We supply airspace-security equipment to airports and other large sites. Our field crews need an electric hexacopter drone with landing legs that follows an intruding drone, nets it and tows it away.

1. Volume is 120 a year. We aim to pay at most 2,500 euros for the made airframe parts of each, without motors, electronics, batteries and payload.
2. Take-off mass with payload: at most 15 kg.
3. It hovers for 20 minutes on about 1,750 W. Our chargers serve 44.4 V packs.
4. Each rotor and its support must give and bear 44 N of thrust.
5. It tows up to 5 kg on a tether and drops it on command.
6. It carries our radar: 74 mm wide, 44 deep, 126 high, 0.7 kg, with four M3 threads in its back, 50 by 16 mm apart. The radar needs a clear view ahead and must tilt 20 degrees up and 60 down in flight.
7. It carries two of our net launchers, firing forward. Each is 150 mm long and weighs 0.38 kg, with a 36 mm barrel, a 40 mm front collar and a side notch for an M5 screw.
8. In flight it is at most 1.85 m wide, to leave its launch bay. In the van it stands on its own legs within a 1.2 m circle and 650 mm of height. One person makes that change without tools or loose parts.
9. At least 240 mm stays free under the payload, for grass and tangled nets. Level landings at 1 m/s must bend nothing.
10. Crews change batteries without tools, and take the payload off as one unit.
11. One switch keeps rotors and launchers dead while people work on the aircraft.
12. It flies in light rain.

The designer's answer:

**What the rotors must lift**

I start from a 12 kg budget, but the list of masses comes out higher: rotors 0.7, arms 2.9, hub 2.4, legs 0.6, avionics and wiring 0.9, batteries 3.5 and payload with carrier 2.0 make 13.0 kg. I size everything for 13. Hover then takes 13 x 9.81 / 6 = 21 N a rotor, and a 5 kg tow takes 29 N. Six rotors at 44 N give 264 N, twice the weight.

A 457 mm propeller needs about 0.46 N m in hover at 5,000 rpm. Torque follows thrust, so a tow needs 0.64 N m and full thrust just over 0.9. A 56 x 32 mm outrunner of 180 rpm/V gives 0.7 N m continuously and 1.1 at its peak. Its shaft runs in two 696 bearings.

A regular hexagon would hang the front propellers close to the radar's view. I spread the front arms to 50 and 130 degrees, which puts their motors about 770 mm apart. Each then stands about 505 mm from its side neighbour, which leaves some 50 mm between blade tips. A 533 mm propeller would be more efficient, and at the 1.85 m limit it just fits, but its arms would be 60 mm longer. That spoils the folding, as the next section shows.

**Getting 1.65 m into a van**

Detachable arms mean loose parts and six connectors handled in the field. Folding the arms sideways fails too: neighbouring pivots are only 155 to 236 mm apart, and an arm reaches 457 mm beyond its pivot, so each would run into the next. I fold them 65 degrees down. With the propellers turned across, everything lies within a circle of about 1,050 mm and the motor mounts hang 53 mm off the ground. The longer arms would use up nearly all of that, or call for taller legs.

The pivot lies 20 mm below the tube's axis, so thrust presses the root sleeve against a stop face on its bracket. Full thrust gives 44 N x 421 mm = 18.5 N m, or about 580 N on a face some 32 mm above the pivot. The latch therefore carries only the arm's weight and landing shocks. It is a sprung hook with an 8 degree wedge that sinks until the play is gone.

An unlatched arm must not drop on someone's hand. Three nested disc springs load the pivot's flanges with 2,000 N. At a friction of 0.2, two faces at a mean radius of 4.67 mm hold 3.7 N m, against 1.9 from the arm's weight. At 0.15, which wet polymer can reach, they still hold 2.8 N m, where two springs with 1,330 N would leave no margin. The pin's 3.8 mm neck sees 2,000 N / 11.3 mm² = 177 MPa, before the nut's torque is added, so the pin is turned from cold-drawn bar, whose yield has still to be set against both together. Wet grip, creep of the flanges and the effort of folding have to be tested.

The arm tube is 25 x 22 mm. Where it leaves the sleeve it sees 44 N x 335 mm / 614 mm³ = 24 MPa, so strength doesn't size it. Its bore must pass the controller's supply plug. Carbon tubes of the same size would save about 0.27 kg over six arms. The mass limit has room and the price aim doesn't, so arm tubes and hub plates are 6061 aluminium.

**Hub, batteries and payload**

Two 2.5 mm plates stand 40 mm apart with six milled brackets between them. The power board lies inside, and the avionics sit on top under a canopy.

Hover draws 1,750 / 44.4 = 39 A, and a tow about 64 A. One large pack would put that through a single 45 A plug, so I use two 7 Ah packs in parallel, each with its own plug. They hold 622 Wh, which is 21 minutes of hover. They lie one above the other under the hub and slide in from the rear, where their weight balances the payload ahead. Nylon guides centre them, foam pads hold them, and a gate with two thumb screws bars both.

The radar, its tilt servo and both launchers share one folded carrier on two 12 mm rails. The carrier's four clamps lie ahead of the rail hangers, so it slides off forward once their screws are eased. If the radar's weight is at its middle, 22 mm below the tilt axis, it asks 0.7 x 9.81 x 0.022 = 0.15 N m. The servo gives 0.8. The tether release hangs under the hub's centre, so that a load hanging straight down hardly pitches the aircraft.

**Legs beside the radar**

The struts stand at the sides, behind the radar, so retracting them would gain little ahead. Each leg's socket screws through the lower plate into a side arm's bracket, and the strut leans 15 degrees to give a 534 mm track. Landing at 1 m/s brings 6.5 J. I estimate that the legs yield 1 mm for 140 N, which gives a peak of 1.5 kN, or 750 N a leg. A 16 x 1 mm skid then sees 375 N x 175 mm / 166 mm³ = 395 MPa. That would bend 6061, which yields at about 276, so struts and skids are 7075-T6, at about 500.

**Making 120 a year**

This volume doesn't pay for injection moulds at the price aimed at. Covers, panels, guides and launcher mounts are sintered from PA12 powder. The canopy is vacuum-formed ASA, which asks for draft and round edges. Plates and shelves are laser-cut flat. Carrier and cradle are cut and folded from 5052, which bends to a 2 mm inside radius. Brackets, sleeves and mounts are milled, one design for all six arms. Tubes are sawn, and most are drilled in jigs. Motors, controllers, propellers, packs, servo, release and avionics are bought; the power board and the light's board are made for this aircraft.

**Leads across six folds**

Each arm's supply and signal wires run inside its tube. A slit rubber bush grips them at the sleeve's mouth and a tie holds them on the lower plate, with the slack for folding in between. The payload's lead leaves through a window in the lower plate.

**Putting it together**

Brackets, leg sockets, battery shelves and rails go on the lower plate first. The payload slides on, then come legs, power board and panels. Arms are built aside, pinned on and plugged in. The upper plate closes the hub with the avionics on it, followed by gasket, canopy, batteries and, last, propellers. In service, three screws free a motor mount's cover and bare the controller, and the arm plugs are reached through windows in the upper plate.

**Check against the brief**

1. Price: not costed; the made parts have to be priced for 120 sets before release. Aluminium for carbon, no injection moulds and one arm design serve it.
2. Mass: met, about 13 of 15 kg by the list, or at least 13.4 with the larger packs, to be confirmed on the scales.
3. Hover: missed by my sum, and still to be tested. I calculate 21 minutes to empty, but only about 18 with a sensible reserve. Each pack must hold more than 7 x 20 / 18 = 7.8 Ah, since added weight costs power too; its size, bay and the tow's torque have to be worked out.
4. Thrust: the supports bear 44 N, with 24 of 6061's 276 MPa in the arm tube; the rotors' output is to be tested. It asks for some 7,200 rpm, where 44.4 V gives 7,990 unloaded, so the thrust left on a low pack has to be worked out.
5. Tow: to be tested. 0.64 N m of the rated 0.7 leaves little to spare. The release is rated for 25 kg, but its drop under load needs a test too.
6. Radar: tilt met, 20 degrees up and 60 down, with no rotor straight ahead. The view straight out of the radar's face is clear too as drawn, but by only 0.9 mm of height at the upper stop, which tolerances can use up: with the tilt axis 8 mm higher, the carrier's front edge would cover the top 7 mm of the face (7.1 x cos 20° = 6.7). A beam that spreads upward may still meet that edge. The axis must sit lower yet; how much depends on the radar's beam angle, which I still need.
7. Launchers: they fit and fire forward. Their recoil isn't given. I estimate that the mounts stay elastic to 170 N each, so the real figure is needed before a net is fired. A tilted radar reaches about 8 mm ahead of the muzzles, 47 mm to their side.
8. Size: met, 1.65 of 1.85 m in flight, and 1.05 m by 570 mm high when folded, within 1.2 m by 650. One person can work the latches and arms by hand, without loose parts. Nothing locks the propellers once they are turned across, and a blade that swings down would hit the ground, so each needs a captive strap, which isn't in the model yet.
9. Clearance: met, 264 mm for 240 at the radar's worst tilt. Landing: to be tested.
10. Service: met. The batteries need no tool. The payload slides off as one unit once its lead is unplugged from the power board and four screws are eased. The tether release shares its harness, so the release must be unplugged as well. A releasable tie holds that branch on the lower shelf and opens by hand, where a plain cable tie would have to be cut each time. A separate lead would save one plug, but its socket would take room on the power board.
11. Switch: not met yet. It cuts the motor signals, the launchers' supply and their commands, but its two contacts lie in parallel, so one that sticks keeps the aircraft armed. They must become separate channels, each able to keep rotors and launchers dead on the ground, but not to stop the rotors in flight. The motor controllers stay powered until both packs are unplugged.
12. Rain: to be tested. Vents have baffles, but the hub is open below and has no IP rating.

The model that follows still lacks the larger packs, the switch's separate channels, the propeller straps and the lower tilt axis. I won't release it until all are in: without the first two it misses the brief's hover and its switch.

design.py (build123d, millimetres) builds the pieces and their assembly, and ends with product, the parts list, where each made piece names the folder of its shop programs. Its other words: bodies: what moves as one, the first standing still; joins: how the copies of a body hold; joints: a tree, each at 0 in the pose drawn; stops: copies that meet at the end of a range; springs: their two ends; order: each copy with the way it comes from, and how far; show: about six seconds of the product at work; carries: the load of its use; yearly: how many are made in a year; spec: the ratings, loads, sizes and flows of such a product; drives: what moves each axis; tools: tool points with their payload; balances: it walks, flies, swims or balances; harnesses: wires and cables with their ends, holds and runs, cut to length. Part 1 of 3:

FILE: design.py
"""Hexacopter interceptor: six folding arms, two fixed legs, two battery packs and a tilting radar. The nose is toward +y."""
import math
from functools import cache

from build123d import *


# Hub
HUB_Z, PLATE_T, HUB_GAP, HUB_R = 440, 2.5, 40, 170
FLOOR_Z = HUB_Z + PLATE_T
ROOF_Z = FLOOR_Z + HUB_GAP
DECK_Z = ROOF_Z + PLATE_T
BEARINGS = (0, 50, 130, 180, 240, 300)  # directions of the arms from +x; the front pair is spread to clear the radar's view
GAPS = [((a + b) / 2, b - a) for a, b in zip(BEARINGS, (*BEARINGS[1:], 360))]  # middle and angle of each bay
HUB_CORNER_R = 16
SPACER_D, SPACER_IN, SPACER_THREAD = 7, 8, 8
PANEL_T, PANEL_IN, PRINT_PLAY = 2, 1, 0.3
VENT_X, VENT_PITCH, BAFFLE_GAP, BAFFLE_T, BAFFLE_H = 14, 7, 5, 1.2, 34  # a baffle behind the vents turns rain back to a drain
WINDOW_W, WINDOW_END = 36, 122  # the arm plugs are reached through these
TIE_R, TIE_SLOT, TIE_PITCH = 118, (6, 2.5), 8  # each arm's harness is tied down between two slots
M25_CLEAR, M3_CLEAR, M4_CLEAR, M5_CLEAR, SMA_HOLE = 2.9, 3.4, 4.5, 5.5, 6.5
CLINCH_M3, CLINCH_M4, HEAD_ROOM = 4.2, 5.4, 6.6
LEAD_IN = 0.5

# Arm: x runs out along the tube from the fold's stop face
ROOT_R, ROOT_Z, RISE = 190, 463, 4
TUBE_D, TUBE_WALL, TUBE_X, TUBE_L = 25, 1.5, 10, 362
SEAT_D, BARREL_D, WEB_W, TOP = 25.15, 30, 16, 15.5
KEY_IN, KEY_HOLE = 8, 3.1  # a screw's tip clocks each end of the tube
PINCH_Z, LUG_Z, LUG_R, ROOT_FILLET = -17, -20.5, 2.3, 2.6
SLIT, SAW_D, SAW_Z = 1.5, 40, -31  # the slitting saw and the height of its axis
MOTOR_X = 413

PIVOT_X, PIVOT_Z, PIVOT_D, JOURNAL_D, PIN_PLAY = -8, -20, 6, 10, 0.03
PIN_D, PIN_BREAK = PIVOT_D - PIN_PLAY, 0.3
FOLD, PARK = 65, 80  # folded, with the propellers turned across, mounts and blades stay 50 clear of the ground
BRACKET_W, BRACKET_BACK, TUNNEL_W, TUNNEL_Z, BRIDGE_X, BRIDGE_R = 42, -53, 28, 9, -22, 8.5
CHEEK_R, STOP_Z, HEEL_X, REST_L = 7.5, 8, -14, 6  # the folded arm lies on a rest at the foot of each cheek
BRACKET_HOLES = [(x, y) for x in (-48, -26) for y in (-17.5, 17.5)]
BRACKET_THREAD, FOOT_THREAD, LIGHT_HOLE_X, LIGHT_HOLE_D = 8, 11, -37, 18
SLEEVE_L, BLOCK_L, BLOCK_W, TONGUE_W, TONGUE_R, WIRE_BORE = 78, 14, 36, 25.8, 7, 20
BLOCK_Z = PIVOT_Z - PIVOT_X
SLEEVE_LUGS, SLEEVE_LUG_L, SLEEVE_SLIT_X = (39, 68), 12, 32
BUSH_D, BUSH_PRESS, BUSH_L, TILT_BUSH_L, BUSH_FLANGE_D, BUSH_FLANGE_T = 8, 0.06, 8, 2.5, 12, 1
LEAD_Z, LEAD_BORE, LEAD_SQUEEZE, LEAD_SLIT = -4, 6.2, 0.4, 1  # a slit rubber bush grips the harness in the sleeve's mouth

# Friction of the fold: three nested disc springs draw the pin's shoulder onto a thrust washer, which squeezes the bushes' flanges against the far cheek with 2,000 N.
# At a friction of 0.2 that holds 3.7 N m, and wet, at 0.15, still 2.8, against 1.9 of the arm's weight: an arm stays where it is put, and 13 N at the motor raises it
GRIP_Y, FORK_PLAY = TONGUE_W / 2 + BUSH_FLANGE_T, TUNNEL_W - TONGUE_W - 2 * BUSH_FLANGE_T
PIN_HEAD_D, PIN_HEAD_T, PIN_FLATS, PIN_L, PIN_THREAD, PIN_RELIEF = 14, 2.5, 11, 46, 5, (3.8, 1.6)
KEEP_W, KEEP_DEPTH, KEEP_X, PIN_FLOAT = 11.2, 1.5, -14, 0.6  # the head's flats lie in a groove of the near cheek
JOURNAL_L, SHANK_L = BRACKET_W / 2 - KEEP_DEPTH + PIN_FLOAT - GRIP_Y, GRIP_Y + BRACKET_W / 2 + 1.6
DISC_D, DISC_BORE, DISC_T, DISC_CONE = 12.5, 6.2, 0.7, 0.08  # DIN 2093 A 12.5, pressed down from a cone of 0.3
DISC_STACK = 3 * DISC_T + DISC_CONE
THRUST_D, THRUST_BORE, THRUST_T, THRUST_SEAT = 12, 6.4, 1.6, 12.2  # ISO 7089 M6: it loads the whole of the near flange, and both lie in a recess of the tongue
NEAR_SEAT_Y, FAR_SEAT_Y = TONGUE_W / 2 - THRUST_T, -TONGUE_W / 2

# Fold latch
LATCH_X, LATCH_Z, LATCH_W, LATCH_SLOT, LATCH_PIN_D, LATCH_HOLE = 26, 22, 8, 8.4, 3, 3.05
CATCH_X, CATCH_D, CATCH_L, CATCH_RELIEF, EAR_R = -5.5, 4, 24, 4.3, 4.5
DOWEL_FIT = 0.02  # ISO 2338 m6 pins, pressed into holes that are reamed this much under size
LATCH_PIN_SEAT, CATCH_SEAT = LATCH_PIN_D - DOWEL_FIT, CATCH_D - DOWEL_FIT
HOOK_SLOT_X, HOOK_SLOT_Z, HOOK_SLOT_R = -18, 16.5, 3.2
HOOK_TIP, HOOK_WEDGE, HOOK_SINK = 19.5, 8, 1.6  # the hook's face is a self-locking wedge, which sinks until the arm is tight on its stop
PAD_Z, PAD_T = 26, 5
SPRING_X, SPRING_Z, SPRING_SEAT = 42, 13.5, 6.4
SPRING_D, SPRING_WIRE, SPRING_COILS, SPRING_L, SPRING_FREE = 6, 0.8, 7, 12, 16  # 15 to 27 N, which is 4.7 to 8.5 N at the pad
LATCH_OPEN = math.degrees(math.atan2(PAD_Z - LATCH_Z, SLEEVE_L - LATCH_X) + math.asin((LATCH_Z - TOP) / math.hypot(PAD_Z - LATCH_Z, SLEEVE_L - LATCH_X)))

# Motor mount: x from the motor's axis
CLAMP_X0, CLAMP_END, CLAMP_X1, MOUNT_PINCH = -74, -39.5, -38, (-65, -49)
MOUNT_SEAT_X = TUBE_X + TUBE_L - MOTOR_X
PLATFORM_R, NOSE_X, NOSE_R, PLATFORM_Z, POCKET_Z = 29, 24, 12, 2.5, 12
FEED_D, FEED_Z, LEAD_X, LEAD_SLOT = 18, 2.5, 24, (16, 8)  # ways of the supply and phase leads, which pass an XT60 and an MR30
MOTOR_PCD, CSK_M3 = 25, 6.9
COVER_HOLES, COVER_T, COVER_THREAD = [(0, -24.5), (0, 24.5), (31.5, 0)], 1.5, 6
ESC_X, ESC_SIZE, ESC_STEP, ESC_LEAD_Z, ESC_PORT_Z = -8.5, (55, 26, 14), (4.5, 7), -5, -10.4  # the motor's plug lies in its step
PAD_THICK, PAD_SQUEEZE = 1, 0.2  # the cover presses the controller onto a dry gap pad
ESC_Z = POCKET_Z - PAD_THICK + PAD_SQUEEZE

# Motor and propeller
MOTOR_D, MOTOR_H, SEAT_H, PILOT_D, PROP_HOLES = 56, 32, 36, 4, [(-6, 0), (6, 0)]
MOTOR_BEARINGS, STATOR_TEETH, MAGNETS = (2, 21), 24, 28
GROOVE_D, GROOVE_W = 5, 0.75  # the shaft's groove, to DIN 6799
PROP_D, PROP_PITCH, PROP_HUB_D, PROP_HUB_H, CAP_D, CAP_T = 457, 155, 26, 8, 22, 2
BLADE = [(8, 16, 6), (24, 20, 5.5), (50, 34, 4.5), (80, 42, 4), (115, 40, 3.4), (150, 34, 2.8), (185, 26, 2.2), (212, 18, 1.6), (PROP_D / 2, 8, 1)]  # radius, chord, thickness
SPINS = (12, -38, 42, -15, -48, 45)

# Legs: z runs up the strut from the skid's axis
LEAN, FOOT_X, FOOT_Z = 15, 267, 12
LEG_L = (HUB_Z - FOOT_Z) / math.cos(math.radians(LEAN))
STRUT_D, STRUT_WALL, STRUT_Z, STRUT_L, STRUT_BOLT = 22, 1.5, 11, 424, 20
SOCKET_D, SOCKET_FLATS, SOCKET_BORE, SOCKET_L, FLANGE, FLANGE_T, SOCKET_SLIT = 30, 28, 22.15, 38, (38, 46), 9, 20
FLANGE_R, SOCKET_SEAT, SOCKET_SPOT = 4, 4, 6.5  # corner radius, metal under the screw heads, their seats
TEE_H, TEE_D, TEE_L, SKID_BOLT = 42, 22, 60, 22
SKID_D, SKID_WALL, SKID_L = 16, 1, 460
BOOT_L, BOOT_END, BOOT_BORE = 55, 4, 15.2

# Canopy: z from the upper plate
CANOPY_WALL, RIM_Z, SKIRT_DRAFT, SHOULDER_Z, CROWN_Z, SHOULDER_R = 1.5, 2, 12, 29, 41, 4
WELL_WALL = 1.77  # the sheet draws less in the screw wells
GASKET_T, GASKET_W = 3, 6
SCOOP_R, SCOOP_Z, SCOOP_SLOPE = 110, 18, 16
PEDESTAL_R, PEDESTAL_Z, BUMP_Z, BUMP_DRAFT = 82, 50.8, 28, 20
GUARD_X, GUARD, GUARD_Z = 57, (66, 36), 67  # a bump on each side of the puck
WELL_IN, WELL_D, NOTCH_W, NOTCH_R = 20, 12, 24, 2.5
FLUTE_R, FLUTE = 3.5, [(45, 56.4), (70, 38.2), (134, 33.2)]  # a flute runs from the puck down to the notch: distance aft, height of its axis
SEAL_T = 0.5  # a nylon washer seals each well
POSTS = (25, 25, 25, 25, 15, 25)  # the canopy's standoffs; the short one is under the rear notch
PUCK_D, PUCK_BASE_H, PUCK_H, PUCK_PCD, PUCK_WAY = 96, 15, 34, 70, 20
BLADE_AERIAL_AT, BLADE_AERIAL, BLADE_PAD_Z = (100, 0), (54, 16, 10), 41.7

# Status light and arming switch: x along the rear panel, z from the lower plate
LENS_X, LENS_Z, LENS_SIZE = 38, 28, (48, 16, 3)
LIGHT_X, LIGHT_SIZE, LIGHT_IN, LIGHT_Z, LIGHT_HOLES = 35, (40, 28), 7, 22, [(-15, -8), (15, -8)]
SWITCH_X, SWITCH_Z, SWITCH_D, SWITCH_L = -30, 20, 12, 20

# Electronics
BOARD_D, BOARD_T, STANDOFF_H = 148, 1.6, 10
BOARD_HOLES = [(58, 32), (-23, 62), (-58, -32), (11, -65)]
BOARD_Z = FLOOR_Z + STANDOFF_H
INLET_BEARING, TERMINAL_R, TERMINAL_PITCH, TERMINAL_H, PAIR_SIDE = 330, 63, 13, 4, 12  # each pack's leads end on a pair of screw terminals
TERMINAL_W, TERMINAL_HOLE, TERMINAL_PINS, TERMINAL_PIN_HOLE, LUG_T = 7, 4.3, 5.87, 1.85, 1  # REDCUBE THR M4, under a ring lug
GROMMET_R, GROMMET_HOLE, GROMMET_BORE = 104, 16, 12
PAYLOAD_PLUG_Y, PAYLOAD_WINDOW = 57, (36, 18)
SIGNAL_SIDES = (14, 14, 14, 14, 14, -14)  # each arm's signal socket stands so far beside its XT60
BOARD_PORTS = {  # JST GH sockets of the power board: place, angle, upright, nets
    "J16": ((40, -5.5), 270, True, [*[f"PWM{n}" for n in range(1, 7)], "LIGHT", "RELEASE_IN", "+5V_SPARE", "GND"]),
    "J17": ((40, 10.5), 270, True, ["+5V_FC", "+5V_FC", "CURRENT", "VOLTAGE", "GND", "GND"]),
    "J18": ((-49, 8), 90, True, ["+12V_PC", "+12V_PC", "GND", "GND"]),
    "J19": ((-40, 8), 90, True, ["RADAR_A", "RADAR_B", "SERVO", "LAUNCHER1_IN", "LAUNCHER2_IN", "GND"]),
    "J20": ((-40, -8), 90, True, ["+12V_RADIO", "GND"]),
    "J21": ((0, -67), 0, False, ["+5V", "LIGHT", "GND"]),
    "J22": ((-10, -67), 0, False, ["ARM", "GND", "ARM", "GND"])}
PAYLOAD_NETS = {"radar": ["VRADAR", "GND", "RADAR_A", "RADAR_B"], "servo": ["+12V_SERVO", "GND", "SERVO"], "right": ["+12V_RIGHT", "GND", "LAUNCHER1"],
                "left": ["+12V_LEFT", "GND", "LAUNCHER2"], "release": ["+12V_RELEASE", "GND", "RELEASE"]}
SERVO_PINS = ["GND", "+12V_SERVO", "SERVO"]  # a bus servo's JST EH 3 has ground on pin 1 and its supply in the middle
PAYLOAD_AMPS = {"radar": 0.9, "servo": 0.7, "right": 0.9, "left": 0.9, "release": 0.4}
FC_SIZE, DAMPER_H = (44, 70, 16), 10
DAMPERS = [(x, y) for x in (-26, 26) for y in (-29, 29)]
COMPUTER_Y, COMPUTER_SIZE, COMPUTER_HOLES = 90, (88, 52, 22), [(-25, 31), (25, 31), (0, -31)]
RADIO_Y, RADIO_SIZE, RADIO_HOLES = -87, (66, 46, 18), [(-20, -28), (20, -28), (0, 28)]
CASE_NUTS = [(x, y0 + y) for y0, holes in ((COMPUTER_Y, COMPUTER_HOLES), (RADIO_Y, RADIO_HOLES)) for x, y in holes]
CASE_H, EAR_T, PORT_Z, COAX_WAY = 12, 2.5, 7, (108, -44)
FC_PORTS = {"pwm": (22, -9, 0, 10), "power": (22, 9, 0, 6), "gnss": (0, -35, 270, 4), "link": (-10, 35, 90, 3)}  # x, y, bearing, pins of JST GH
COMPUTER_PORTS = {"power": (-38, -26, 270, 4), "payload": (-26, -26, 270, 6), "link": (14, -26, 270, 3), "net": (37, -26, 270, 5)}
RADIO_PORTS = {"power": (-26, 23, 90, 2), "net": (26, 23, 90, 5)}

# Aerials
WHIP_X, WHIP_LEAN, WHIP_L, WHIP_SEAT, COLLAR_L = 130, 4, 140, 24, 16
WHIP_SWING = -25  # forward, to pass the leg as the arm folds
DIPOLE_AT, STEM_L, DIPOLE_L, TIP_L = (131, -45), 86, 38, 36

# Batteries
PACK_SIZE, PACK_REAR, BAY_H, SHELF_T = (92, 205, 42), -165, 48, 2
BAY_X, BAY_FRONT = 47.5, 46  # a bay takes a pack that is 2 wider and thicker and 3 longer
PACK_Z = [HUB_Z - BAY_H, HUB_Z - 2 * BAY_H - SHELF_T]
SHELF_X, SHELF_FRONT = 58, 50
SHELF_TIE_Y = 44  # the release's lead is tied up ahead of the pack, with a releasable tie
GUIDE_T, GUIDE_H, GUIDE_Y, GUIDE_R, GUIDE_BORE = 2.5, 20, -94, 5, 6.7  # side guides slip over the posts
RAMP, RAMP_ANGLE = 3, 30  # they and the inlet holder lead a pack in
RAMP_L = RAMP / math.tan(math.radians(RAMP_ANGLE))
SHELF_WINDOW, SHELF_WINDOW_Y = (40, 34, 12), (-135, -38, 14)  # the shelves stay whole across their rear posts
GUIDE_POSTS = [(BAY_X + GUIDE_R, -80), (BAY_X + GUIDE_R, 14), (28, BAY_FRONT + GUIDE_R)]
SHELF_POSTS = [(side * x, y) for side in (1, -1) for x, y in GUIDE_POSTS]
XT90_X, XT90_Y, XT90_Z, XT90_PITCH, XT90_SCREWS = (58, 71.5), -128, 409, 11, 31
FOAM_SIZE, FOAM_X, FOAM_Y = (16, 16, 8), 35, (-105, 0)  # pads of soft foam, each pressing with 5 N, hold a pack down, back and in the middle
SIDE_FOAM_X, SIDE_FOAM_Y = PACK_SIZE[0] / 2 + BAY_H - PACK_SIZE[2], -55
PULL_LOOP = (-30, 30, 20, 30, 16)  # x, height, width, reach and opening of a pack's webbing loop
PACK_LEAD = (22, 32)  # x and height at which the lead leaves a pack
KNOB_X, KNOB_Y, GATE_T, GATE_H = 68, -148, 7, 18
INLET_FACE, INLET_T, INLET_HOOD, INLET_FOOT = (33, 40), 6, 16, (32, 4)
INLET_BOLTS = [(x, -104) for x in XT90_X]
STUD_HOLE = 3
RELEASE_HOLES = [(x, y) for x in (-22, 22) for y in (-10, 10)]

# Payload
RAIL_X, RAIL_D, RAIL_WALL, RAIL_Y, RAIL_L = 77.5, 12, 1, 8, 200  # 12 mm rails at 155 centres
RAIL_DROP, RAIL_CLAMP, RAIL_BORE, RAIL_SCREW, RAIL_SLIT = 14, (28, 10, 23), 12.1, 10, 1
HANGER_Y, CARRIER_Y = (20, 98), (141, 199)  # the carrier slides off the rails forward
CARRIER_Z, SHEET_T, BEND_R = HUB_Z - 2 * RAIL_DROP, 2, 2
CROSSBAR_W, CROSSBARS = 186, [(100, 149), (191, 207)]  # behind and ahead of the yoke
CARRIER_TIES = {"carrier": (52, 126, 90), "right tie": (34, 110, 0), "left tie": (-34, 110, 0)}  # x, y and bearing of the bundle
RADAR_Y, TILT_Z, RADAR_SIZE, RADAR_DROP, RADAR_PORT_Z = 170, 352, (74, 44, 126), 22, -64  # low enough for the radar's face to clear the carrier at the upper stop
WASHER_T = 0.8  # ISO 7089 M4, under the tilt pin's shoulder
TILT_RANGE = [-20, 60]  # positive looks down
YOKE_X, YOKE_W, YOKE_END, YOKE_R, CRADLE_X, CRADLE_W, CRADLE_R = 46, 36, 17, 5, 42, 28, 10
RADAR_HOLES = [(x, z) for x in (-25, 25) for z in (-8, 8)]
SERVO_HOLES, HORN_D, HORN_HOLE, HORN_PCD = [(y, z) for y in (-11, 11) for z in (-11, 29)], 21, 22.5, 16
DRIVER_HOLE = 4  # a driver reaches each screw of the servo and its horn through the other side
LAUNCHER_X, LAUNCHER_Z, LAUNCHER_D = 104, 363, 36
LAUNCHER_Y, LAUNCHER_PORT_Y = (60, 210), 88  # the mouths stand ahead of servo, radar and carrier
RING_Y, RING_L, RING_D = 117, 32, 43
THUMB_X, THUMB_LUG = 19, (13, 40)  # the thumb screw draws the ring shut, and its shank lies in a notch of the launcher
RING_HOLES = [(79, -10), (79, 10)]

X, Y, Z = Vector(1, 0, 0), Vector(0, 1, 0), Vector(0, 0, 1)
UP, DOWN = (Align.CENTER, Align.CENTER, Align.MIN), (Align.CENTER, Align.CENTER, Align.MAX)
CUT = Mode.SUBTRACT


# Features
def polar(r, angle):
    return r * math.cos(math.radians(angle)), r * math.sin(math.radians(angle))


def circle_of(pcd, count=4, start=45):
    return [polar(pcd / 2, start + 360 * k / count) for k in range(count)]


def boss(at, along, d, length, mode=Mode.ADD):
    with Locations(Plane(origin=at, z_dir=along)):
        Cylinder(d / 2, length, align=UP, mode=mode)


def bore(at, along, d, length, lead_in=0):
    boss(at, along, d, length, CUT)
    if lead_in:
        with Locations(Plane(origin=at, z_dir=along)):
            Cone(d / 2 + lead_in, d / 2, lead_in, align=UP, mode=CUT)


def block(x0, x1, y0, y1, z0, z1, mode=Mode.ADD):
    with Locations(((x0 + x1) / 2, (y0 + y1) / 2, (z0 + z1) / 2)):
        Box(abs(x1 - x0), abs(y1 - y0), abs(z1 - z0), mode=mode)


def pad(plane, at, w, h, r, depth, mode=Mode.ADD, both=False):
    with BuildSketch(plane) as outline:
        with Locations(at):
            RectangleRounded(w, h, r)
    extrude(outline.sketch, depth, both=both, mode=mode)


def turned(points, mode=Mode.ADD):
    """Revolves (radius, z) points about z."""
    with BuildSketch(Plane.XZ) as half:
        Polygon(*points, align=None)
    revolve(half.sketch, Axis.Z, mode=mode)


def hexagon(z, flats, depth, mode=Mode.ADD):
    with BuildSketch(Plane.XY.offset(z)) as outline:
        RegularPolygon(flats / 2, 6, major_radius=False)
    extrude(outline.sketch, depth, mode=mode)


def across(profile, width, mode=Mode.ADD):
    """Extrudes a side profile (x, z) evenly to both sides of y = 0."""
    extrude(Plane.XZ * profile, width / 2, both=True, mode=mode)


def corners(sketch, *places):
    return [min(sketch.vertices(), key=lambda v: math.dist((v.X, v.Y), p)) for p in places]


def tie_slots(places):
    """Two slots for a cable tie, on both sides of a bundle that runs along each place's x."""
    with BuildSketch(mode=Mode.PRIVATE) as slots:
        with Locations(*places), GridLocations(1, TIE_PITCH, 1, 2):
            SlotOverall(*TIE_SLOT)
    return slots.sketch


def gh_ports(ports):
    """Mouths of JST GH sockets."""
    for x, y, bearing, pins in ports.values():
        with Locations(Pos(x, y, PORT_Z) * Rot(0, 0, bearing)):
            Box(6, 1.25 * pins + 1.7, 4.6, mode=CUT)


# Hub
def bay_edge(angle):
    """From the hub's centre to the plates' edge, between two arms that stand that far apart."""
    return polar(HUB_R, angle / 2)[0] + polar(BRACKET_W / 2, angle / 2)[1]


def spot(place, *at):
    return (place * Pos(*at)).position


SPACERS = [polar(bay_edge(angle) - SPACER_IN, middle) for middle, angle in GAPS]
WELLS = [polar(bay_edge(angle) - WELL_IN, middle) for middle, angle in GAPS]
ROOTS = [Rot(0, 0, b) * Pos(ROOT_R, 0, ROOT_Z) for b in BEARINGS]
ROOT_HOLES = [tuple(spot(root, x, y, 0))[:2] for root in ROOTS for x, y in BRACKET_HOLES]
REAR_Y = PANEL_IN - bay_edge(GAPS[4][1])
INLETS = [Rot(0, 0, INLET_BEARING) * Pos(0, side * PAIR_SIDE) for side in (-1, 1)]
GROMMETS = [tuple(spot(inlet, GROMMET_R, 0, 0))[:2] for inlet in INLETS]
TERMINALS = {ref: (INLETS[k] * Pos(TERMINAL_R, side * TERMINAL_PITCH / 2), net)
             for ref, k, side, net in (("J1", 0, 1, "VBAT"), ("J2", 0, -1, "GND"), ("J23", 1, -1, "VBAT"), ("J24", 1, 1, "GND"))}


def hub_outline(inset=0):
    with BuildSketch() as outline:
        Polygon(*[tuple(spot(Rot(0, 0, b), HUB_R, side * BRACKET_W / 2, 0))[:2] for b in BEARINGS for side in (-1, 1)], align=None)
        fillet(outline.vertices(), HUB_CORNER_R)
        if inset:
            offset(amount=-inset)
    return outline.sketch


def make_lower_plate():
    with BuildPart() as plate:
        extrude(hub_outline(), PLATE_T)
        with BuildSketch():
            with Locations(*ROOT_HOLES, *SPACERS, *BOARD_HOLES, *SHELF_POSTS, *[(side * RAIL_X + dx, y) for side in (-1, 1) for y in HANGER_Y for dx in (-RAIL_SCREW, RAIL_SCREW)]):
                Circle(M3_CLEAR / 2)
            with Locations(*GROMMETS):
                Circle(GROMMET_HOLE / 2)
            with Locations(*[(side * DIPOLE_AT[0], DIPOLE_AT[1]) for side in (-1, 1)]):
                Circle(SMA_HOLE / 2)  # 1/4-36 bulkhead
            with Locations((0, PAYLOAD_PLUG_Y)):
                RectangleRounded(*PAYLOAD_WINDOW, 3)
        extrude(amount=PLATE_T, mode=CUT)
        extrude(tie_slots([Rot(0, 0, b) * Pos(TIE_R, 0) for b in BEARINGS]), PLATE_T, mode=CUT)
    return plate.part


def make_upper_plate():
    with BuildPart() as plate:
        extrude(hub_outline(), PLATE_T)
        with BuildSketch():
            with Locations(*ROOT_HOLES, *SPACERS, *WELLS, *DAMPERS):
                Circle(M3_CLEAR / 2)
            with Locations(*CASE_NUTS):
                Circle(CLINCH_M3 / 2)
            for bearing in BEARINGS:
                start = 54 if bearing % 180 else 33
                with Locations(Rot(0, 0, bearing) * Pos((start + WINDOW_END) / 2, 0)):
                    RectangleRounded(WINDOW_END - start, WINDOW_W, 8)
            with Locations(*[(sx * COAX_WAY[0], sy * COAX_WAY[1]) for sx in (-1, 1) for sy in (-1, 1)]):
                Circle(16)
            Circle(22)
        extrude(amount=PLATE_T, mode=CUT)
    return plate.part


def make_hub_spacer():
    with BuildPart() as spacer:
        Cylinder(SPACER_D / 2, HUB_GAP, align=UP)
        chamfer(spacer.edges().filter_by(GeomType.CIRCLE), LEAD_IN)
        bore((0, 0, 0), Z, 3, SPACER_THREAD)
        bore((0, 0, HUB_GAP), -Z, 3, SPACER_THREAD)
    return spacer.part


def panel(angle, vents):
    """The wall of one bay, facing -y: it slips over a spacer and is wedged between two brackets."""
    face, high = PANEL_IN - bay_edge(angle), HUB_GAP - PRINT_PLAY
    half = lambda y: -y * math.tan(math.radians(angle / 2)) - (BRACKET_W / 2 + PRINT_PLAY / 3) / math.cos(math.radians(angle / 2))
    post = (0, SPACER_IN - bay_edge(angle), 0)
    with BuildPart() as wall:
        with BuildSketch():
            Polygon((-half(face), face), (half(face), face), (half(face + PANEL_T), face + PANEL_T), (-half(face + PANEL_T), face + PANEL_T), align=None)
        extrude(amount=high)
        boss(post, Z, SPACER_D + 5, high)
        bore(post, Z, SPACER_D + PRINT_PLAY, high, LEAD_IN)
        for side in (-1, 1) if vents else ():  # cooling air
            first, last, back = VENT_X - 4, VENT_X + VENT_PITCH * (vents - 1) + 4, face + PANEL_T
            block(side * (first - BAFFLE_T), side * (last + BAFFLE_T), back, back + BAFFLE_GAP + BAFFLE_T, 0, BAFFLE_H)
            block(side * first, side * last, back, back + BAFFLE_GAP, 0, BAFFLE_H, CUT)
            pad(Plane.XZ.offset(-face), (side * (first + last) / 2, 0), 8, 4, 1.2, -PANEL_T, CUT)
            for k in range(vents):
                pad(Plane.XZ.offset(-face), (side * (VENT_X + VENT_PITCH * k), high / 2), 2.5, 22, 1.2, -PANEL_T, CUT)
    return wall.part


def make_front_panel():
    return panel(GAPS[1][1], 6)


def make_cheek_panel():
    return panel(GAPS[0][1], 0)


def make_flank_panel():
    return panel(GAPS[3][1], 3)


def make_rear_panel():
    blank, face = panel(GAPS[4][1], 0), Plane.XZ.offset(-REAR_Y)
    with BuildPart() as wall:
        add(blank)
        pad(face, (LENS_X, LENS_Z), LENS_SIZE[0] + PRINT_PLAY, LENS_SIZE[1] + PRINT_PLAY, 4, -1, CUT)
        pad(face, (LENS_X, LENS_Z), LENS_SIZE[0] - 4, LENS_SIZE[1] - 4, 2, -PANEL_T, CUT)
        for x, z in LIGHT_HOLES:
            boss((LIGHT_X + x, REAR_Y + 1, LIGHT_Z + z), Y, 5.5, LIGHT_IN - 1)
            bore((LIGHT_X + x, REAR_Y + LIGHT_IN, LIGHT_Z + z), -Y, 1.7, LIGHT_IN - 1.2)
        bore((SWITCH_X, REAR_Y, SWITCH_Z), Y, SWITCH_D + PRINT_PLAY, PANEL_T)
    return wall.part


def make_lens():
    with BuildPart() as lens:
        pad(Plane.XY, (0, 0), *LENS_SIZE[:2], 4, LENS_SIZE[2])
    return lens.part


def make_light_board():
    with BuildPart() as board:
        pad(Plane.XY, (0, 0), *LIGHT_SIZE, 2, BOARD_T)
        with Locations(*LIGHT_HOLES):
            Hole(1.2)
    return board.part


def make_power_board():
    with BuildPart() as board:
        Cylinder(BOARD_D / 2, BOARD_T, align=UP)
        with Locations(*BOARD_HOLES):
            Hole(1.6)
        with Locations(*[place for place, _ in TERMINALS.values()]):
            Hole(TERMINAL_HOLE / 2)
            with GridLocations(TERMINAL_PINS, TERMINAL_PINS, 2, 2):
                Hole(TERMINAL_PIN_HOLE / 2)
    return board.part


def make_terminal():
    pin = TERMINAL_W - TERMINAL_PINS
    with BuildPart() as terminal:
        Box(TERMINAL_W, TERMINAL_W, TERMINAL_H, align=UP)
        with GridLocations(TERMINAL_PINS, TERMINAL_PINS, 2, 2):
            Box(pin, pin, 2.5, align=DOWN)
        Hole(2)
    return terminal.part


# Canopy
BLADE_PADS = [(side * BLADE_AERIAL_AT[0], BLADE_AERIAL_AT[1]) for side in (1, -1)]


def bump(place, length, width, top, wall):
    """A drafted, round-edged rise in the canopy."""
    with BuildPart() as rise:
        with BuildSketch(Plane.XY.offset(BUMP_Z - 4)):
            with Locations(place):
                SlotOverall(length + 3 - 2 * wall, width + 3 - 2 * wall)
        extrude(amount=top - wall - BUMP_Z + 4, taper=BUMP_DRAFT)
        fillet(rise.edges().group_by(Axis.Z)[-1], 2.5 - wall)
    return rise.part


def flute(wall):
    with BuildPart(mode=Mode.PRIVATE) as groove:
        with BuildLine() as path:
            FilletPolyline(*[(0, -aft, z) for aft, z in FLUTE], radius=4 * FLUTE_R)
        with BuildSketch(Plane(origin=path.line @ 0, x_dir=X, z_dir=path.line % 0)):
            Circle(FLUTE_R + wall)
        sweep()
    return groove.part


def canopy_body(wall):
    """The canopy's outside, or with a wall the tool that it is formed over."""
    floor = 0 if wall else WELL_WALL
    rises = [bump(Pos(side * GUARD_X, 0) * Rot(0, 0, 90), *GUARD, GUARD_Z, wall) for side in (-1, 1)]
    rises += [bump((x - math.copysign(8, x), y), BLADE_AERIAL[0] + 28, BLADE_AERIAL[1] + 14, BLADE_PAD_Z, wall) for x, y in BLADE_PADS]  # they run into the guards
    with BuildPart() as shell:
        extrude(Pos(0, 0, RIM_Z) * hub_outline(wall), CROWN_Z + 1, taper=SKIRT_DRAFT)
        turned([(0, 0), (HUB_R + 5, 0), (HUB_R + 5, SHOULDER_Z - wall), (PUCK_WAY, CROWN_Z - wall), (0, CROWN_Z - wall)], Mode.INTERSECT)
        with Locations(*[Rot(0, 0, b) * Pos(HUB_R, 0, SCOOP_Z) * Rot(0, SCOOP_SLOPE, 0) * Pos(-35, 0, SCOOP_R) * Rot(0, -90, 0) for b in BEARINGS]):
            Cylinder(SCOOP_R + wall, 110, mode=CUT)  # a scoop over each arm
        skirt = shell.faces().filter_by(lambda f: 0 < f.normal_at().Z < 0.5).edges()
        fillet([e for e in skirt if min(v.Z for v in e.vertices()) > RIM_Z + 1], SHOULDER_R - wall)
        with Locations((0, 0, BUMP_Z - wall)):
            Cone(PEDESTAL_R - wall / 3, PUCK_D / 2 + 3 - wall / 3, PEDESTAL_Z - BUMP_Z, rotation=(0, 0, 90), align=UP)
        add(rises)
        with Locations(*[(x, y, post + floor) for (x, y), post in zip(WELLS, POSTS) if post == max(POSTS)]):
            Cone(WELL_D / 2 + 0.4 * wall, WELL_D / 2 + 0.4 * wall + 10, 10, align=UP, mode=CUT)
        with BuildSketch(Plane.XY.offset(min(POSTS) + floor)):
            with Locations((0, WELLS[4][1] - WELL_IN)):
                RectangleRounded(NOTCH_W + 1.4 * wall, 2 * WELL_IN + WELL_D + 1.4 * wall, 5 + 0.7 * wall)
        with BuildSketch(Plane.XY.offset(min(POSTS) + floor + 22)):
            with Locations((0, WELLS[4][1] - WELL_IN)):
                RectangleRounded(NOTCH_W + 1.4 * wall + 16, 2 * WELL_IN + WELL_D + 1.4 * wall + 16, 13 + 0.7 * wall)
        loft(mode=CUT)
        if not wall:
            fillet(shell.edges(Select.NEW), NOTCH_R)
        add(flute(wall), mode=CUT)
    return shell.part


CANOPY_HOLES = [(0, 0, PEDESTAL_Z, PUCK_WAY), *[(x, y, PEDESTAL_Z, M3_CLEAR) for x, y in circle_of(PUCK_PCD)], *[(x, y, BLADE_PAD_Z, SMA_HOLE) for x, y in BLADE_PADS],
                *[(x, y, post + WELL_WALL, M3_CLEAR) for (x, y), post in zip(WELLS, POSTS)]]


def make_canopy():
    outside, room = canopy_body(0), canopy_body(CANOPY_WALL)
    with BuildPart() as canopy:
        add(outside)
        add(room, mode=CUT)
        for size in (PUCK_WAY, SMA_HOLE, M3_CLEAR):
            with Locations(*[(x, y, z) for x, y, z, d in CANOPY_HOLES if d == size]):
                Cylinder(size / 2, 4 * CANOPY_WALL, mode=CUT)
    return canopy.part


def make_gasket():
    with BuildPart() as gasket:
        extrude(hub_outline(), GASKET_T)
        extrude(hub_outline(GASKET_W), GASKET_T, mode=CUT)
        with Locations(*ROOT_HOLES, *SPACERS):
            Hole(HEAD_ROOM / 2)
    return gasket.part


def make_puck_base():
    r = PUCK_D / 2
    with BuildPart() as base:
        turned([(0, 0), (r - 5, 0), (r, 6), (r, PUCK_BASE_H), (0, PUCK_BASE_H)])
        block(-10, 10, -r, 4 - r, 3, PUCK_BASE_H, CUT)
        for x, y in circle_of(PUCK_PCD):
            bore((x, y, 0), Z, 3, 6)
        Box(6.7, 4.6, 3, align=UP, mode=CUT)  # JST GH 4
    return base.part


def make_puck_radome():
    r = PUCK_D / 2
    with BuildPart() as dome:
        with BuildSketch(Plane.XZ):
            with BuildLine():
                Spline((r, PUCK_BASE_H), (r - 14, PUCK_H - 6), (0, PUCK_H), tangents=[(-0.3, 1), (-1, 0)])
                Polyline((0, PUCK_H), (0, PUCK_BASE_H), (r, PUCK_BASE_H))
            make_face()
        revolve(axis=Axis.Z)
        block(-10, 10, -r - 1, 4 - r, 3, PUCK_BASE_H + 2)
    return dome.part


# Fold
def raised(x, z):
    """A point of the rising arm, in the level frame of its bracket."""
    p = spot(Rot(0, -RISE, 0), x, 0, z)
    return p.X, p.Z


def folded(x, z):
    """Where that point lies when the arm is folded."""
    p = spot(Pos(PIVOT_X, 0, PIVOT_Z) * Rot(0, FOLD, 0), x - PIVOT_X, 0, z - PIVOT_Z)
    return raised(p.X, p.Z)


def bracket_profile():
    low, high = FLOOR_Z - ROOT_Z, ROOF_Z - ROOT_Z
    ear, brow, toe = raised(2 * CATCH_X, LATCH_Z + EAR_R), raised(0, LATCH_Z + EAR_R), folded(BLOCK_L, BLOCK_Z)
    heel, sole, instep = (HEEL_X, low - 11), (toe[0] - 9, toe[1]), raised(PIVOT_X + CHEEK_R, PIVOT_Z)
    with BuildSketch() as side:
        Polygon((BRACKET_BACK, low), (HEEL_X, low), heel, sole, toe, folded(BLOCK_L - REST_L, BLOCK_Z), instep,
                raised(PIVOT_X + CHEEK_R, STOP_Z - 5), raised(0, STOP_Z), brow, ear, (ear[0], high), (BRACKET_BACK, high), align=None)
        fillet(corners(side, heel, sole), CHEEK_R)
        fillet(corners(side, instep), BRIDGE_R)
        fillet(corners(side, brow), 4)
        fillet(corners(side, ear), 2.5)
    return side.sketch


def keep_groove():
    z = raised(PIVOT_X, PIVOT_Z)[1]
    with BuildSketch(mode=Mode.PRIVATE) as side:
        SlotCenterPoint((0, z), (KEEP_X, z), KEEP_W)
    return side.sketch


def make_arm_bracket():
    low, high, side = FLOOR_Z - ROOT_Z, ROOF_Z - ROOT_Z, BRACKET_W / 2
    (pivot_x, pivot_z), (catch_x, catch_z) = raised(PIVOT_X, PIVOT_Z), raised(CATCH_X, LATCH_Z)
    with BuildPart() as bracket:
        across(bracket_profile(), BRACKET_W)
        block(BRACKET_BACK, BLOCK_L, -GRIP_Y, GRIP_Y + FORK_PLAY, -45, TUNNEL_Z, CUT)
        pad(Plane.XY, (BRACKET_BACK, FORK_PLAY / 2), 2 * (BRIDGE_X - BRACKET_BACK), TUNNEL_W, BRIDGE_R, high, CUT)
        pad(Plane.XY.offset(HOOK_SLOT_Z), (0, 0), -2 * HOOK_SLOT_X, LATCH_SLOT, HOOK_SLOT_R, 15, CUT)
        extrude(Plane.XZ.offset(-side) * keep_groove(), KEEP_DEPTH, mode=CUT)
        bore((LIGHT_HOLE_X, -side, 0), Y, LIGHT_HOLE_D, BRACKET_W)
        bore((pivot_x, side - KEEP_DEPTH, pivot_z), -Y, JOURNAL_D, side)
        bore((pivot_x, 0, pivot_z), -Y, PIVOT_D, side)
        bore((catch_x, side, catch_z), -Y, CATCH_SEAT, BRACKET_W)
        bore((catch_x, side, catch_z), -Y, CATCH_RELIEF, side - CATCH_L / 2, 0.3)
        for x, y in BRACKET_HOLES:
            bore((x, y, low), Z, 3, FOOT_THREAD)
            bore((x, y, high), -Z, 3, BRACKET_THREAD)
    return bracket.part


def tongue_profile():
    with BuildSketch() as side:
        with Locations((PIVOT_X, PIVOT_Z)):
            Circle(TONGUE_R)
        Polygon((PIVOT_X, PIVOT_Z - TONGUE_R), (0, PIVOT_Z - TONGUE_R), (BLOCK_L, PIVOT_Z), (BLOCK_L, 0), (0, 0), (0, PIVOT_Z + TONGUE_R), (PIVOT_X, PIVOT_Z + TONGUE_R), align=None)
        fillet(corners(side, (0, PIVOT_Z + TONGUE_R)), ROOT_FILLET)
    return side.sketch


def sleeve_web():
    """The rib on top with the latch's ears, and the pinch lugs below."""
    with BuildSketch() as side:
        Rectangle(SLEEVE_L, TOP, align=Align.MIN)
        with Locations((LATCH_X, LATCH_Z)):
            Circle(EAR_R)
            Rectangle(2 * EAR_R, LATCH_Z, align=(Align.CENTER, Align.MAX))
        with Locations(*[(x, LUG_Z / 2 + 2) for x in SLEEVE_LUGS]):
            RectangleRounded(SLEEVE_LUG_L, 4 - LUG_Z, LUG_R)
        with Locations((0, -TOP)):
            Rectangle(SLEEVE_L, TOP, align=Align.MIN)
        Rectangle(BLOCK_L, -PIVOT_Z, align=(Align.MIN, Align.MAX))
        fillet(corners(side, (BLOCK_L, -TOP), *[(LATCH_X + s * EAR_R, TOP) for s in (-1, 1)], *[(x + s * SLEEVE_LUG_L / 2, -TOP) for x in SLEEVE_LUGS for s in (-1, 1)]), ROOT_FILLET)
    return side.sketch


def pinch(x):
    """A screw's way across a slit: clear on the +y side, tapped M3 on the other."""
    bore((x, 0, PINCH_Z), Y, M3_CLEAR, WEB_W / 2)
    bore((x, 0, PINCH_Z), -Y, 3, WEB_W / 2)


def make_root_sleeve():
    with BuildPart() as sleeve:
        boss((0, 0, 0), X, BARREL_D, SLEEVE_L)
        block(0, BLOCK_L, -BLOCK_W / 2, BLOCK_W / 2, BLOCK_Z, TOP)
        across(tongue_profile(), TONGUE_W)
        across(sleeve_web(), WEB_W)
        block(BLOCK_L, SLEEVE_L, -LATCH_SLOT / 2, LATCH_SLOT / 2, TOP, 30, CUT)
        bore((SLEEVE_L, 0, 0), -X, SEAT_D, SLEEVE_L - TUBE_X, LEAD_IN)
        bore((0, 0, 0), X, WIRE_BORE, TUBE_X)
        with BuildSketch(Plane.XZ):
            SlotCenterPoint((SLEEVE_L, SAW_Z), (SLEEVE_SLIT_X, SAW_Z), SAW_D)
        extrude(amount=SLIT / 2, both=True, mode=CUT)
        for x in SLEEVE_LUGS:
            pinch(x)
        bore((PIVOT_X, NEAR_SEAT_Y, PIVOT_Z), Y, THRUST_SEAT, THRUST_T)
        for y, inward in ((NEAR_SEAT_Y, -Y), (FAR_SEAT_Y, Y)):
            bore((PIVOT_X, y, PIVOT_Z), inward, BUSH_D, abs(y), 0.3)
        bore((LATCH_X, -WEB_W / 2, LATCH_Z), Y, LATCH_PIN_SEAT, WEB_W)
        bore((SPRING_X, 0, SPRING_Z), Z, SPRING_SEAT, 3)
        bore((TUBE_X + KEY_IN, 0, TOP), -Z, 3, 5)
    return sleeve.part


def latch_profile():
    wedge, throat = math.radians(HOOK_WEDGE), LATCH_Z + CATCH_D / 2 + HOOK_SINK
    tip, root = [(CATCH_X - CATCH_D / 2 / math.cos(wedge) + (z - LATCH_Z) * math.tan(wedge), z) for z in (HOOK_TIP, throat)]
    with BuildSketch() as side:
        Polygon(tip, root, (-3, throat), (2, TOP + 1.2), (8, TOP + 1.2), (18, 18), (31, 18), (37, 21), (48, 21), (62, PAD_Z), (SLEEVE_L, PAD_Z),
                (SLEEVE_L + 8, PAD_Z + 2), (SLEEVE_L + 8, PAD_Z + PAD_T), (64, PAD_Z + PAD_T), (48, 27), (20, 27), (0, 30), (-15, 30), (-15, 26), (tip[0] - 0.8, HOOK_TIP), align=None)
        fillet(corners(side, root, (-3, throat)), 1.6)
        fillet(corners(side, (-15, 30), (SLEEVE_L + 8, PAD_Z + PAD_T)), 2)
        fillet(corners(side, (64, PAD_Z + PAD_T), (48, 27), (62, PAD_Z), (37, 21), (31, 18)), 5)
    return side.sketch


def make_latch():
    with BuildPart() as latch:
        across(latch_profile(), LATCH_W)
        bore((LATCH_X, -LATCH_W / 2, LATCH_Z), Y, LATCH_HOLE, LATCH_W)
        bore((SPRING_X, 0, SPRING_Z), Z, SPRING_SEAT, SPRING_L)
    return latch.part


def make_latch_spring():
    return tube(SPRING_D, SPRING_WIRE, SPRING_L)


def make_pivot_pin():
    """The shoulder that bears on the thrust washer is z = 0."""
    r, journal, head, thread, (relief, width) = PIN_D / 2, (JOURNAL_D - PIN_PLAY) / 2, PIN_HEAD_D / 2, PIN_THREAD / 2, PIN_RELIEF
    back = -JOURNAL_L - PIN_HEAD_T
    with BuildPart() as pin:
        turned([(0, back), (head, back), (head, -JOURNAL_L), (journal, -JOURNAL_L), (journal, -PIN_BREAK), (journal - PIN_BREAK, 0), (r, 0), (r, SHANK_L - PIN_BREAK), (r - PIN_BREAK, SHANK_L),
                (relief / 2, SHANK_L), (relief / 2, SHANK_L + width), (thread, SHANK_L + width), (thread, PIN_L - LEAD_IN), (thread - LEAD_IN, PIN_L), (0, PIN_L)])
        for side in (-1, 1):
            block(-head, head, side * PIN_FLATS / 2, side * head, back, -JOURNAL_L, CUT)
    return pin.part


def make_disc_spring():
    with BuildPart() as spring:
        turned([(DISC_BORE / 2, DISC_CONE), (DISC_D / 2, 0), (DISC_D / 2, DISC_T), (DISC_BORE / 2, DISC_T + DISC_CONE)])
    return spring.part


def lead_bush_blank():
    with BuildPart() as blank:
        Cylinder((WIRE_BORE + LEAD_SQUEEZE) / 2, TUBE_X - 1, align=UP)
        chamfer(blank.edges().filter_by(GeomType.CIRCLE).sort_by(Axis.Z)[-1], 1)
    return blank.part


def make_lead_bush():
    """Opened at its slit, laid round the harness and pushed into the sleeve; the flared mouth is z = 0."""
    blank = lead_bush_blank()
    with BuildPart() as grip:
        add(blank)
        bore((-LEAD_Z, 0, 0), Z, LEAD_BORE, TUBE_X, 1)
        block(-WIRE_BORE, -LEAD_Z, -LEAD_SLIT / 2, LEAD_SLIT / 2, 0, TUBE_X, CUT)
    return grip.part


def bush(length):
    with BuildPart() as bearing:
        Cylinder(BUSH_FLANGE_D / 2, BUSH_FLANGE_T, align=UP)
        Cylinder((BUSH_D + BUSH_PRESS) / 2, length - BUSH_FLANGE_T, align=DOWN)
        Hole(PIVOT_D / 2 + 0.01)
    return bearing.part


# Arm
def tube(d, wall, length):
    with BuildPart() as stock:
        with BuildSketch():
            Circle(d / 2)
            Circle(d / 2 - wall, mode=CUT)
        extrude(amount=length)
    return stock.part


def make_arm_tube():
    with BuildPart() as arm:
        boss((0, 0, 0), X, TUBE_D, TUBE_L)
        bore((0, 0, 0), X, TUBE_D - 2 * TUBE_WALL, TUBE_L)
        for x in (KEY_IN, TUBE_L - KEY_IN):
            bore((x, 0, 0), Z, KEY_HOLE, TUBE_D)
    return arm.part


WHIP_WAY = spot(Rot(WHIP_SWING, 0, 0), 0, 0, -1)


def make_aerial_tube():
    plain = make_arm_tube()
    with BuildPart() as arm:
        add(plain)
        bore((WHIP_X - TUBE_X, 0, 0), WHIP_WAY, SMA_HOLE, TUBE_D)
    return arm.part


def platform_outline():
    with BuildSketch() as plan:
        Circle(PLATFORM_R)
        with Locations((NOSE_X, 0)):
            Circle(NOSE_R)
        Polygon((CLAMP_X1, -TOP), polar(PLATFORM_R - 0.1, -118), polar(PLATFORM_R - 0.1, 118), (CLAMP_X1, TOP), align=None)
        fillet(corners(plan, (26, -12), (26, 12)), 12)
    return plan.sketch


def mount_pocket():
    with BuildSketch() as plan:
        Polygon((CLAMP_X1, -12.5), (-16, -20), (14, -20), (28.5, -8), (28.5, 8), (14, 20), (-16, 20), (CLAMP_X1, 12.5), align=None)
        fillet(plan.vertices(), 5.5)
    return plan.sketch


def mount_web():
    with BuildSketch() as side:
        Polygon((CLAMP_X0, LUG_Z), (CLAMP_END, LUG_Z), (CLAMP_END, PLATFORM_Z), (CLAMP_X1, PLATFORM_Z), (CLAMP_X1, TOP), (CLAMP_X0, TOP), align=None)
        fillet(side.vertices().group_by(Axis.Y)[0], 5)
    return side.sketch


def make_motor_mount():
    with BuildPart() as mount:
        boss((CLAMP_X0, 0, 0), X, BARREL_D, CLAMP_X1 - CLAMP_X0)
        block(CLAMP_END, 0, -BARREL_D, BARREL_D, LUG_Z, PLATFORM_Z, CUT)
        across(mount_web(), WEB_W)
        extrude(Pos(0, 0, PLATFORM_Z) * platform_outline(), TOP - PLATFORM_Z)
        extrude(Pos(0, 0, PLATFORM_Z) * mount_pocket(), POCKET_Z - PLATFORM_Z, mode=CUT)
        bore((CLAMP_X0, 0, 0), X, SEAT_D, MOUNT_SEAT_X - CLAMP_X0, LEAD_IN)
        bore((MOUNT_SEAT_X, 0, FEED_Z), X, FEED_D, 5)
        block(CLAMP_X0, CLAMP_X1, -SLIT / 2, SLIT / 2, LUG_Z, SAW_Z + SAW_D / 2, CUT)
        for x in MOUNT_PINCH:
            pinch(x)
        bore((MOUNT_SEAT_X - KEY_IN, 0, TOP), -Z, 3, 5)
        for x, y in COVER_HOLES:
            bore((x, y, PLATFORM_Z), Z, 2.5, COVER_THREAD)
        for x, y in circle_of(MOTOR_PCD):  # motor base: four M3 on 25
            bore((x, y, POCKET_Z), Z, M3_CLEAR, TOP - POCKET_Z, (CSK_M3 - M3_CLEAR) / 2)
        with BuildSketch(Plane.XY.offset(POCKET_Z)):
            with Locations((LEAD_X, 0)):
                SlotOverall(*LEAD_SLOT, rotation=90)
        extrude(amount=TOP - POCKET_Z, mode=CUT)
    return mount.part


def make_mount_cover():
    """A tray that seats the speed controller; water drains at its lip."""
    floor, half = ESC_Z - ESC_SIZE[2] - PLATFORM_Z, (ESC_SIZE[1] + PRINT_PLAY) / 2
    lip, back, step, knee = CLAMP_END + 0.5, ESC_X - (ESC_SIZE[0] + PRINT_PLAY) / 2, ESC_X + ESC_STEP[0] + PRINT_PLAY / 2, LEAD_X - 5
    with BuildPart() as cover:
        with BuildSketch(Plane.XZ):
            Polygon((lip, 0), (lip, floor - COVER_T), (knee + 0.5, floor - COVER_T), (knee + 9.5, -COVER_T), (knee + 9.5, 0), align=None)
        extrude(amount=half + COVER_T, both=True)
        fillet(cover.edges().filter_by(Axis.X).group_by(Axis.Z)[0], 2)
        extrude(platform_outline(), -COVER_T)
        block(lip, lip + COVER_T, -WEB_W / 2, WEB_W / 2, FEED_Z - FEED_D / 2 - PLATFORM_Z, floor)
        with BuildSketch(Plane.XZ):
            Polygon((back, 0), (back, floor), (knee, floor), (knee + 9, 0), align=None)
        extrude(amount=half, both=True, mode=CUT)
        for side in (-1, 1):
            block(step, step + 2, side * (half - 5), side * half, floor, 0)
        with Locations(*COVER_HOLES):
            Hole(M25_CLEAR / 2)
    return cover.part

def make_speed_controller():
    length, width, height = ESC_SIZE
    with BuildPart() as esc:
        with BuildSketch(Plane.XZ) as side:
            Polygon((-length / 2, 0), (-length / 2, -height), (ESC_STEP[0], -height), (ESC_STEP[0], -ESC_STEP[1]), (length / 2, -ESC_STEP[1]), (length / 2, 0), align=None)
            chamfer(corners(side, (length / 2, -ESC_STEP[1])), 3)
        extrude(amount=width, both=True)
        pad(Plane.XY, (0, 0), length, width, 2, -height, Mode.INTERSECT)
        with Locations((ESC_STEP[0], 0, ESC_PORT_Z)):
            Box(12, 11.9, 5.7, mode=CUT)  # MR30
    return esc.part


def make_thermal_pad():
    with BuildPart() as sheet:
        pad(Plane.XY, (0, 0), *ESC_SIZE[:2], 2, -PAD_THICK)
    return sheet.part


def make_motor_stator():
    with BuildPart() as stator:
        turned([(7.5, 0), (25, 0), (MOTOR_D / 2 - 0.5, 3), (MOTOR_D / 2 - 0.5, 5.5), (9.5, 5.5), (9.5, 13), (16, 13), (16, 19), (9.5, 19), (9.5, 26),
                (7.5, 26), (7.5, MOTOR_BEARINGS[1]), (6.5, MOTOR_BEARINGS[1]), (6.5, MOTOR_BEARINGS[0] + 5), (7.5, MOTOR_BEARINGS[0] + 5)])
        with BuildSketch(Plane.XY.offset(10)):
            with PolarLocations(20, STATOR_TEETH):
                Rectangle(9, 2)
        extrude(amount=12)
        for x, y in circle_of(MOTOR_PCD):
            bore((x, y, 0), Z, 3, 5.5)
    return stator.part


def make_motor_winding():
    with BuildPart() as coils:
        turned([(16.5, 7), (19, 7), (19, 8.5), (16.5, 8.5)])
        for z, length, width, high, mode in ((8, 6.5, 4.2, 16, Mode.ADD), (10, 9, 2, 12, CUT)):
            with BuildSketch(Plane.XY.offset(z)):
                with PolarLocations(20.2, STATOR_TEETH):
                    Rectangle(length, width)
            extrude(amount=high, mode=mode)
    return coils.part


def make_motor_bell():
    r = MOTOR_D / 2
    with BuildPart() as bell:
        turned([(0, 0.4), (3, 0.4), (3, 1.25), (2.5, 1.25), (2.5, 2), (3, 2), (3, 26), (4.4, 26), (4.4, 28), (r - 1.5, 28), (r - 1.5, 6.2), (r, 6.2), (r, MOTOR_H - 2),
                (r - 2, MOTOR_H), (10, MOTOR_H), (10, SEAT_H), (PILOT_D / 2, SEAT_H), (PILOT_D / 2, SEAT_H + 5), (0, SEAT_H + 5)])
        with BuildSketch(Plane.XY.offset(10)):
            with PolarLocations(r - 2.1, MAGNETS):
                Rectangle(1.8, 4.4)
        extrude(amount=12)
        with Locations((0, 0, 27)), PolarLocations(18, 6, 30):
            Cylinder(6, 6, align=UP, mode=CUT)
        for x, y in PROP_HOLES:  # propeller seat: two M3 at 12
            bore((x, y, SEAT_H), -Z, 3, 7)
    return bell.part


def make_propeller_ccw():
    foil = [(0.5, 0), (0.4, 0.38), (0.12, 0.62), (-0.22, 0.45), (-0.5, 0), (-0.22, -0.15), (0.12, -0.36), (0.4, -0.3)]
    with BuildPart() as blade:
        for r, chord, thick in BLADE:
            twist = min(math.degrees(math.atan(PROP_PITCH / (2 * math.pi * r))), (r - BLADE[0][0]) / 2)
            with BuildSketch(Plane(origin=(r, 0, PROP_HUB_H / 2), x_dir=(0, *polar(1, twist)), z_dir=X)):
                with BuildLine():
                    Spline(*[(c * chord, t * thick) for c, t in foil], periodic=True)
                make_face()
        loft()
    with BuildPart() as prop:
        Cylinder(PROP_HUB_D / 2, PROP_HUB_H, rotation=(0, 0, 90), align=UP)
        with PolarLocations(0, 2):
            add(blade.part)
        Hole(PILOT_D / 2 + 0.02)
        with Locations(*PROP_HOLES):
            Hole(1.6)
    return prop.part


def make_propeller_cw():
    return mirror(make_propeller_ccw(), Plane.XZ)


def make_propeller_cap():
    with BuildPart() as cap:
        Cylinder(CAP_D / 2, CAP_T, align=UP)
        with Locations(*PROP_HOLES):
            Hole(M3_CLEAR / 2)
    return cap.part


# Legs
LEGS = [Rot(0, 0, b) * Pos(FOOT_X, 0, FOOT_Z) * Rot(0, -LEAN, 0) for b in (0, 180)]
SOCKET_HOLES = [(ROOT_R + x - spot(LEGS[0], 0, 0, LEG_L).X, y) for x, y in BRACKET_HOLES]
STRUT_TOP = STRUT_Z + STRUT_L - LEG_L


def socket_section():
    with BuildSketch() as section:
        Circle(SOCKET_D / 2)
        Rectangle(SOCKET_D + 2, SOCKET_FLATS, mode=Mode.INTERSECT)
    return section.sketch


def make_leg_socket():
    level = Rot(0, LEAN, 0)
    plumb = spot(level, 0, 0, -1)
    with BuildPart() as socket:
        pad(Plane.XY.offset(-FLANGE_T), (0, 0), *FLANGE, FLANGE_R, 2 * FLANGE_T)
        with Locations(level):
            Box(80, 80, 30, align=UP, mode=CUT)
        extrude(Pos(0, 0, -SOCKET_L) * socket_section(), SOCKET_L - FLANGE_T)
        bore((0, 0, -SOCKET_L), Z, SOCKET_BORE, SOCKET_L + STRUT_TOP, LEAD_IN)
        block(-SOCKET_D, SOCKET_D, -SLIT / 2, SLIT / 2, -SOCKET_L, SOCKET_SLIT - SOCKET_L, CUT)
        bore((0, -SOCKET_D / 2, STRUT_TOP - STRUT_BOLT), Y, M4_CLEAR, SOCKET_D)
        for x, y in SOCKET_HOLES:
            bore(spot(level, x, y, 0), plumb, M3_CLEAR, SOCKET_SEAT)
            bore(spot(level, x, y, -SOCKET_SEAT), plumb, SOCKET_SPOT, 12)
    return socket.part


def make_leg_strut():
    stock = tube(STRUT_D, STRUT_WALL, STRUT_L)
    with BuildPart() as strut:
        add(stock)
        for z in (STRUT_BOLT, STRUT_L - STRUT_BOLT):
            bore((0, -STRUT_D / 2, z), Y, M4_CLEAR, STRUT_D)
    return strut.part


def make_skid_tee():
    with BuildPart() as tee:
        boss((0, -TEE_L / 2, 0), Y, TEE_D, TEE_L)
        extrude(Pos(0, 0, STRUT_Z - 2) * socket_section(), TEE_H - STRUT_Z + 2)
        turned([(0, -2), (TEE_D / 2 - 1, -2), (SOCKET_FLATS / 2 - 0.2, STRUT_Z - 2), (0, STRUT_Z - 2)])
        for side in (-1, 1):
            boss((-TEE_D / 2 - 0.5, side * SKID_BOLT, 0), X, 10, TEE_D + 1)
            bore((-TEE_D, side * SKID_BOLT, 0), X, M4_CLEAR, 2 * TEE_D)
        bore((0, -TEE_L / 2, 0), Y, SKID_D + PRINT_PLAY, TEE_L, LEAD_IN)
        bore((0, 0, TEE_H), -Z, STRUT_D + PRINT_PLAY, TEE_H - STRUT_Z, LEAD_IN)
        block(-SOCKET_D, SOCKET_D, -SLIT / 2, SLIT / 2, TEE_H - SOCKET_SLIT, TEE_H, CUT)
        bore((0, -SOCKET_D / 2, STRUT_Z + STRUT_BOLT), Y, M4_CLEAR, SOCKET_D)
    return tee.part


def make_skid():
    with BuildPart() as skid:
        boss((0, -SKID_L / 2, 0), Y, SKID_D, SKID_L)
        bore((0, -SKID_L / 2, 0), Y, SKID_D - 2 * SKID_WALL, SKID_L)
        for side in (-1, 1):
            bore((-SKID_D, side * SKID_BOLT, 0), X, M4_CLEAR, 2 * SKID_D)
    return skid.part


def make_skid_boot():
    with BuildPart() as boot:
        turned([(0, -BOOT_END), (FOOT_Z, -BOOT_END), (FOOT_Z, BOOT_L - BOOT_END), (0, BOOT_L - BOOT_END)])
        fillet(boot.edges().filter_by(GeomType.CIRCLE).sort_by(Axis.Z)[0], 5)
        bore((0, 0, BOOT_L - BOOT_END), -Z, BOOT_BORE, BOOT_L - BOOT_END, 1)
    return boot.part


# Avionics
def make_flight_controller():
    with BuildPart() as case:
        pad(Plane.XY, (0, 0), *FC_SIZE[:2], 4, FC_SIZE[2])
        chamfer(case.edges().group_by(Axis.Z)[-1], 2)
        for x, y in DAMPERS:
            pad(Plane.XY, (x - math.copysign(4, x), y), 17, 9, 4, EAR_T)
            bore((x, y, 0), Z, M3_CLEAR, EAR_T)
        gh_ports(FC_PORTS)
    return case.part


def finned_case(size, holes, ports):
    with BuildPart() as case:
        pad(Plane.XY, (0, 0), *size[:2], 2, CASE_H)
        with Locations((0, 0, CASE_H)), GridLocations(5, 1, int(size[0] - 20) // 5, 1):
            Box(1.5, size[1] - 4, size[2] - CASE_H, align=UP)
        for x, y in holes:
            pad(Plane.XY, (x, y - math.copysign(4, y)), 9, 17, 4, EAR_T)
            bore((x, y, 0), Z, M3_CLEAR, EAR_T)
        gh_ports(ports)
    return case.part


def make_damper():
    with BuildPart() as damper:
        turned([(0, 0), (4, 0), (4, 2), (3.2, DAMPER_H / 2), (4, DAMPER_H - 2), (4, DAMPER_H), (0, DAMPER_H)])
        bore((0, 0, 0), Z, 3, 4.2)
        bore((0, 0, DAMPER_H), -Z, 3, 4.2)
    return damper.part
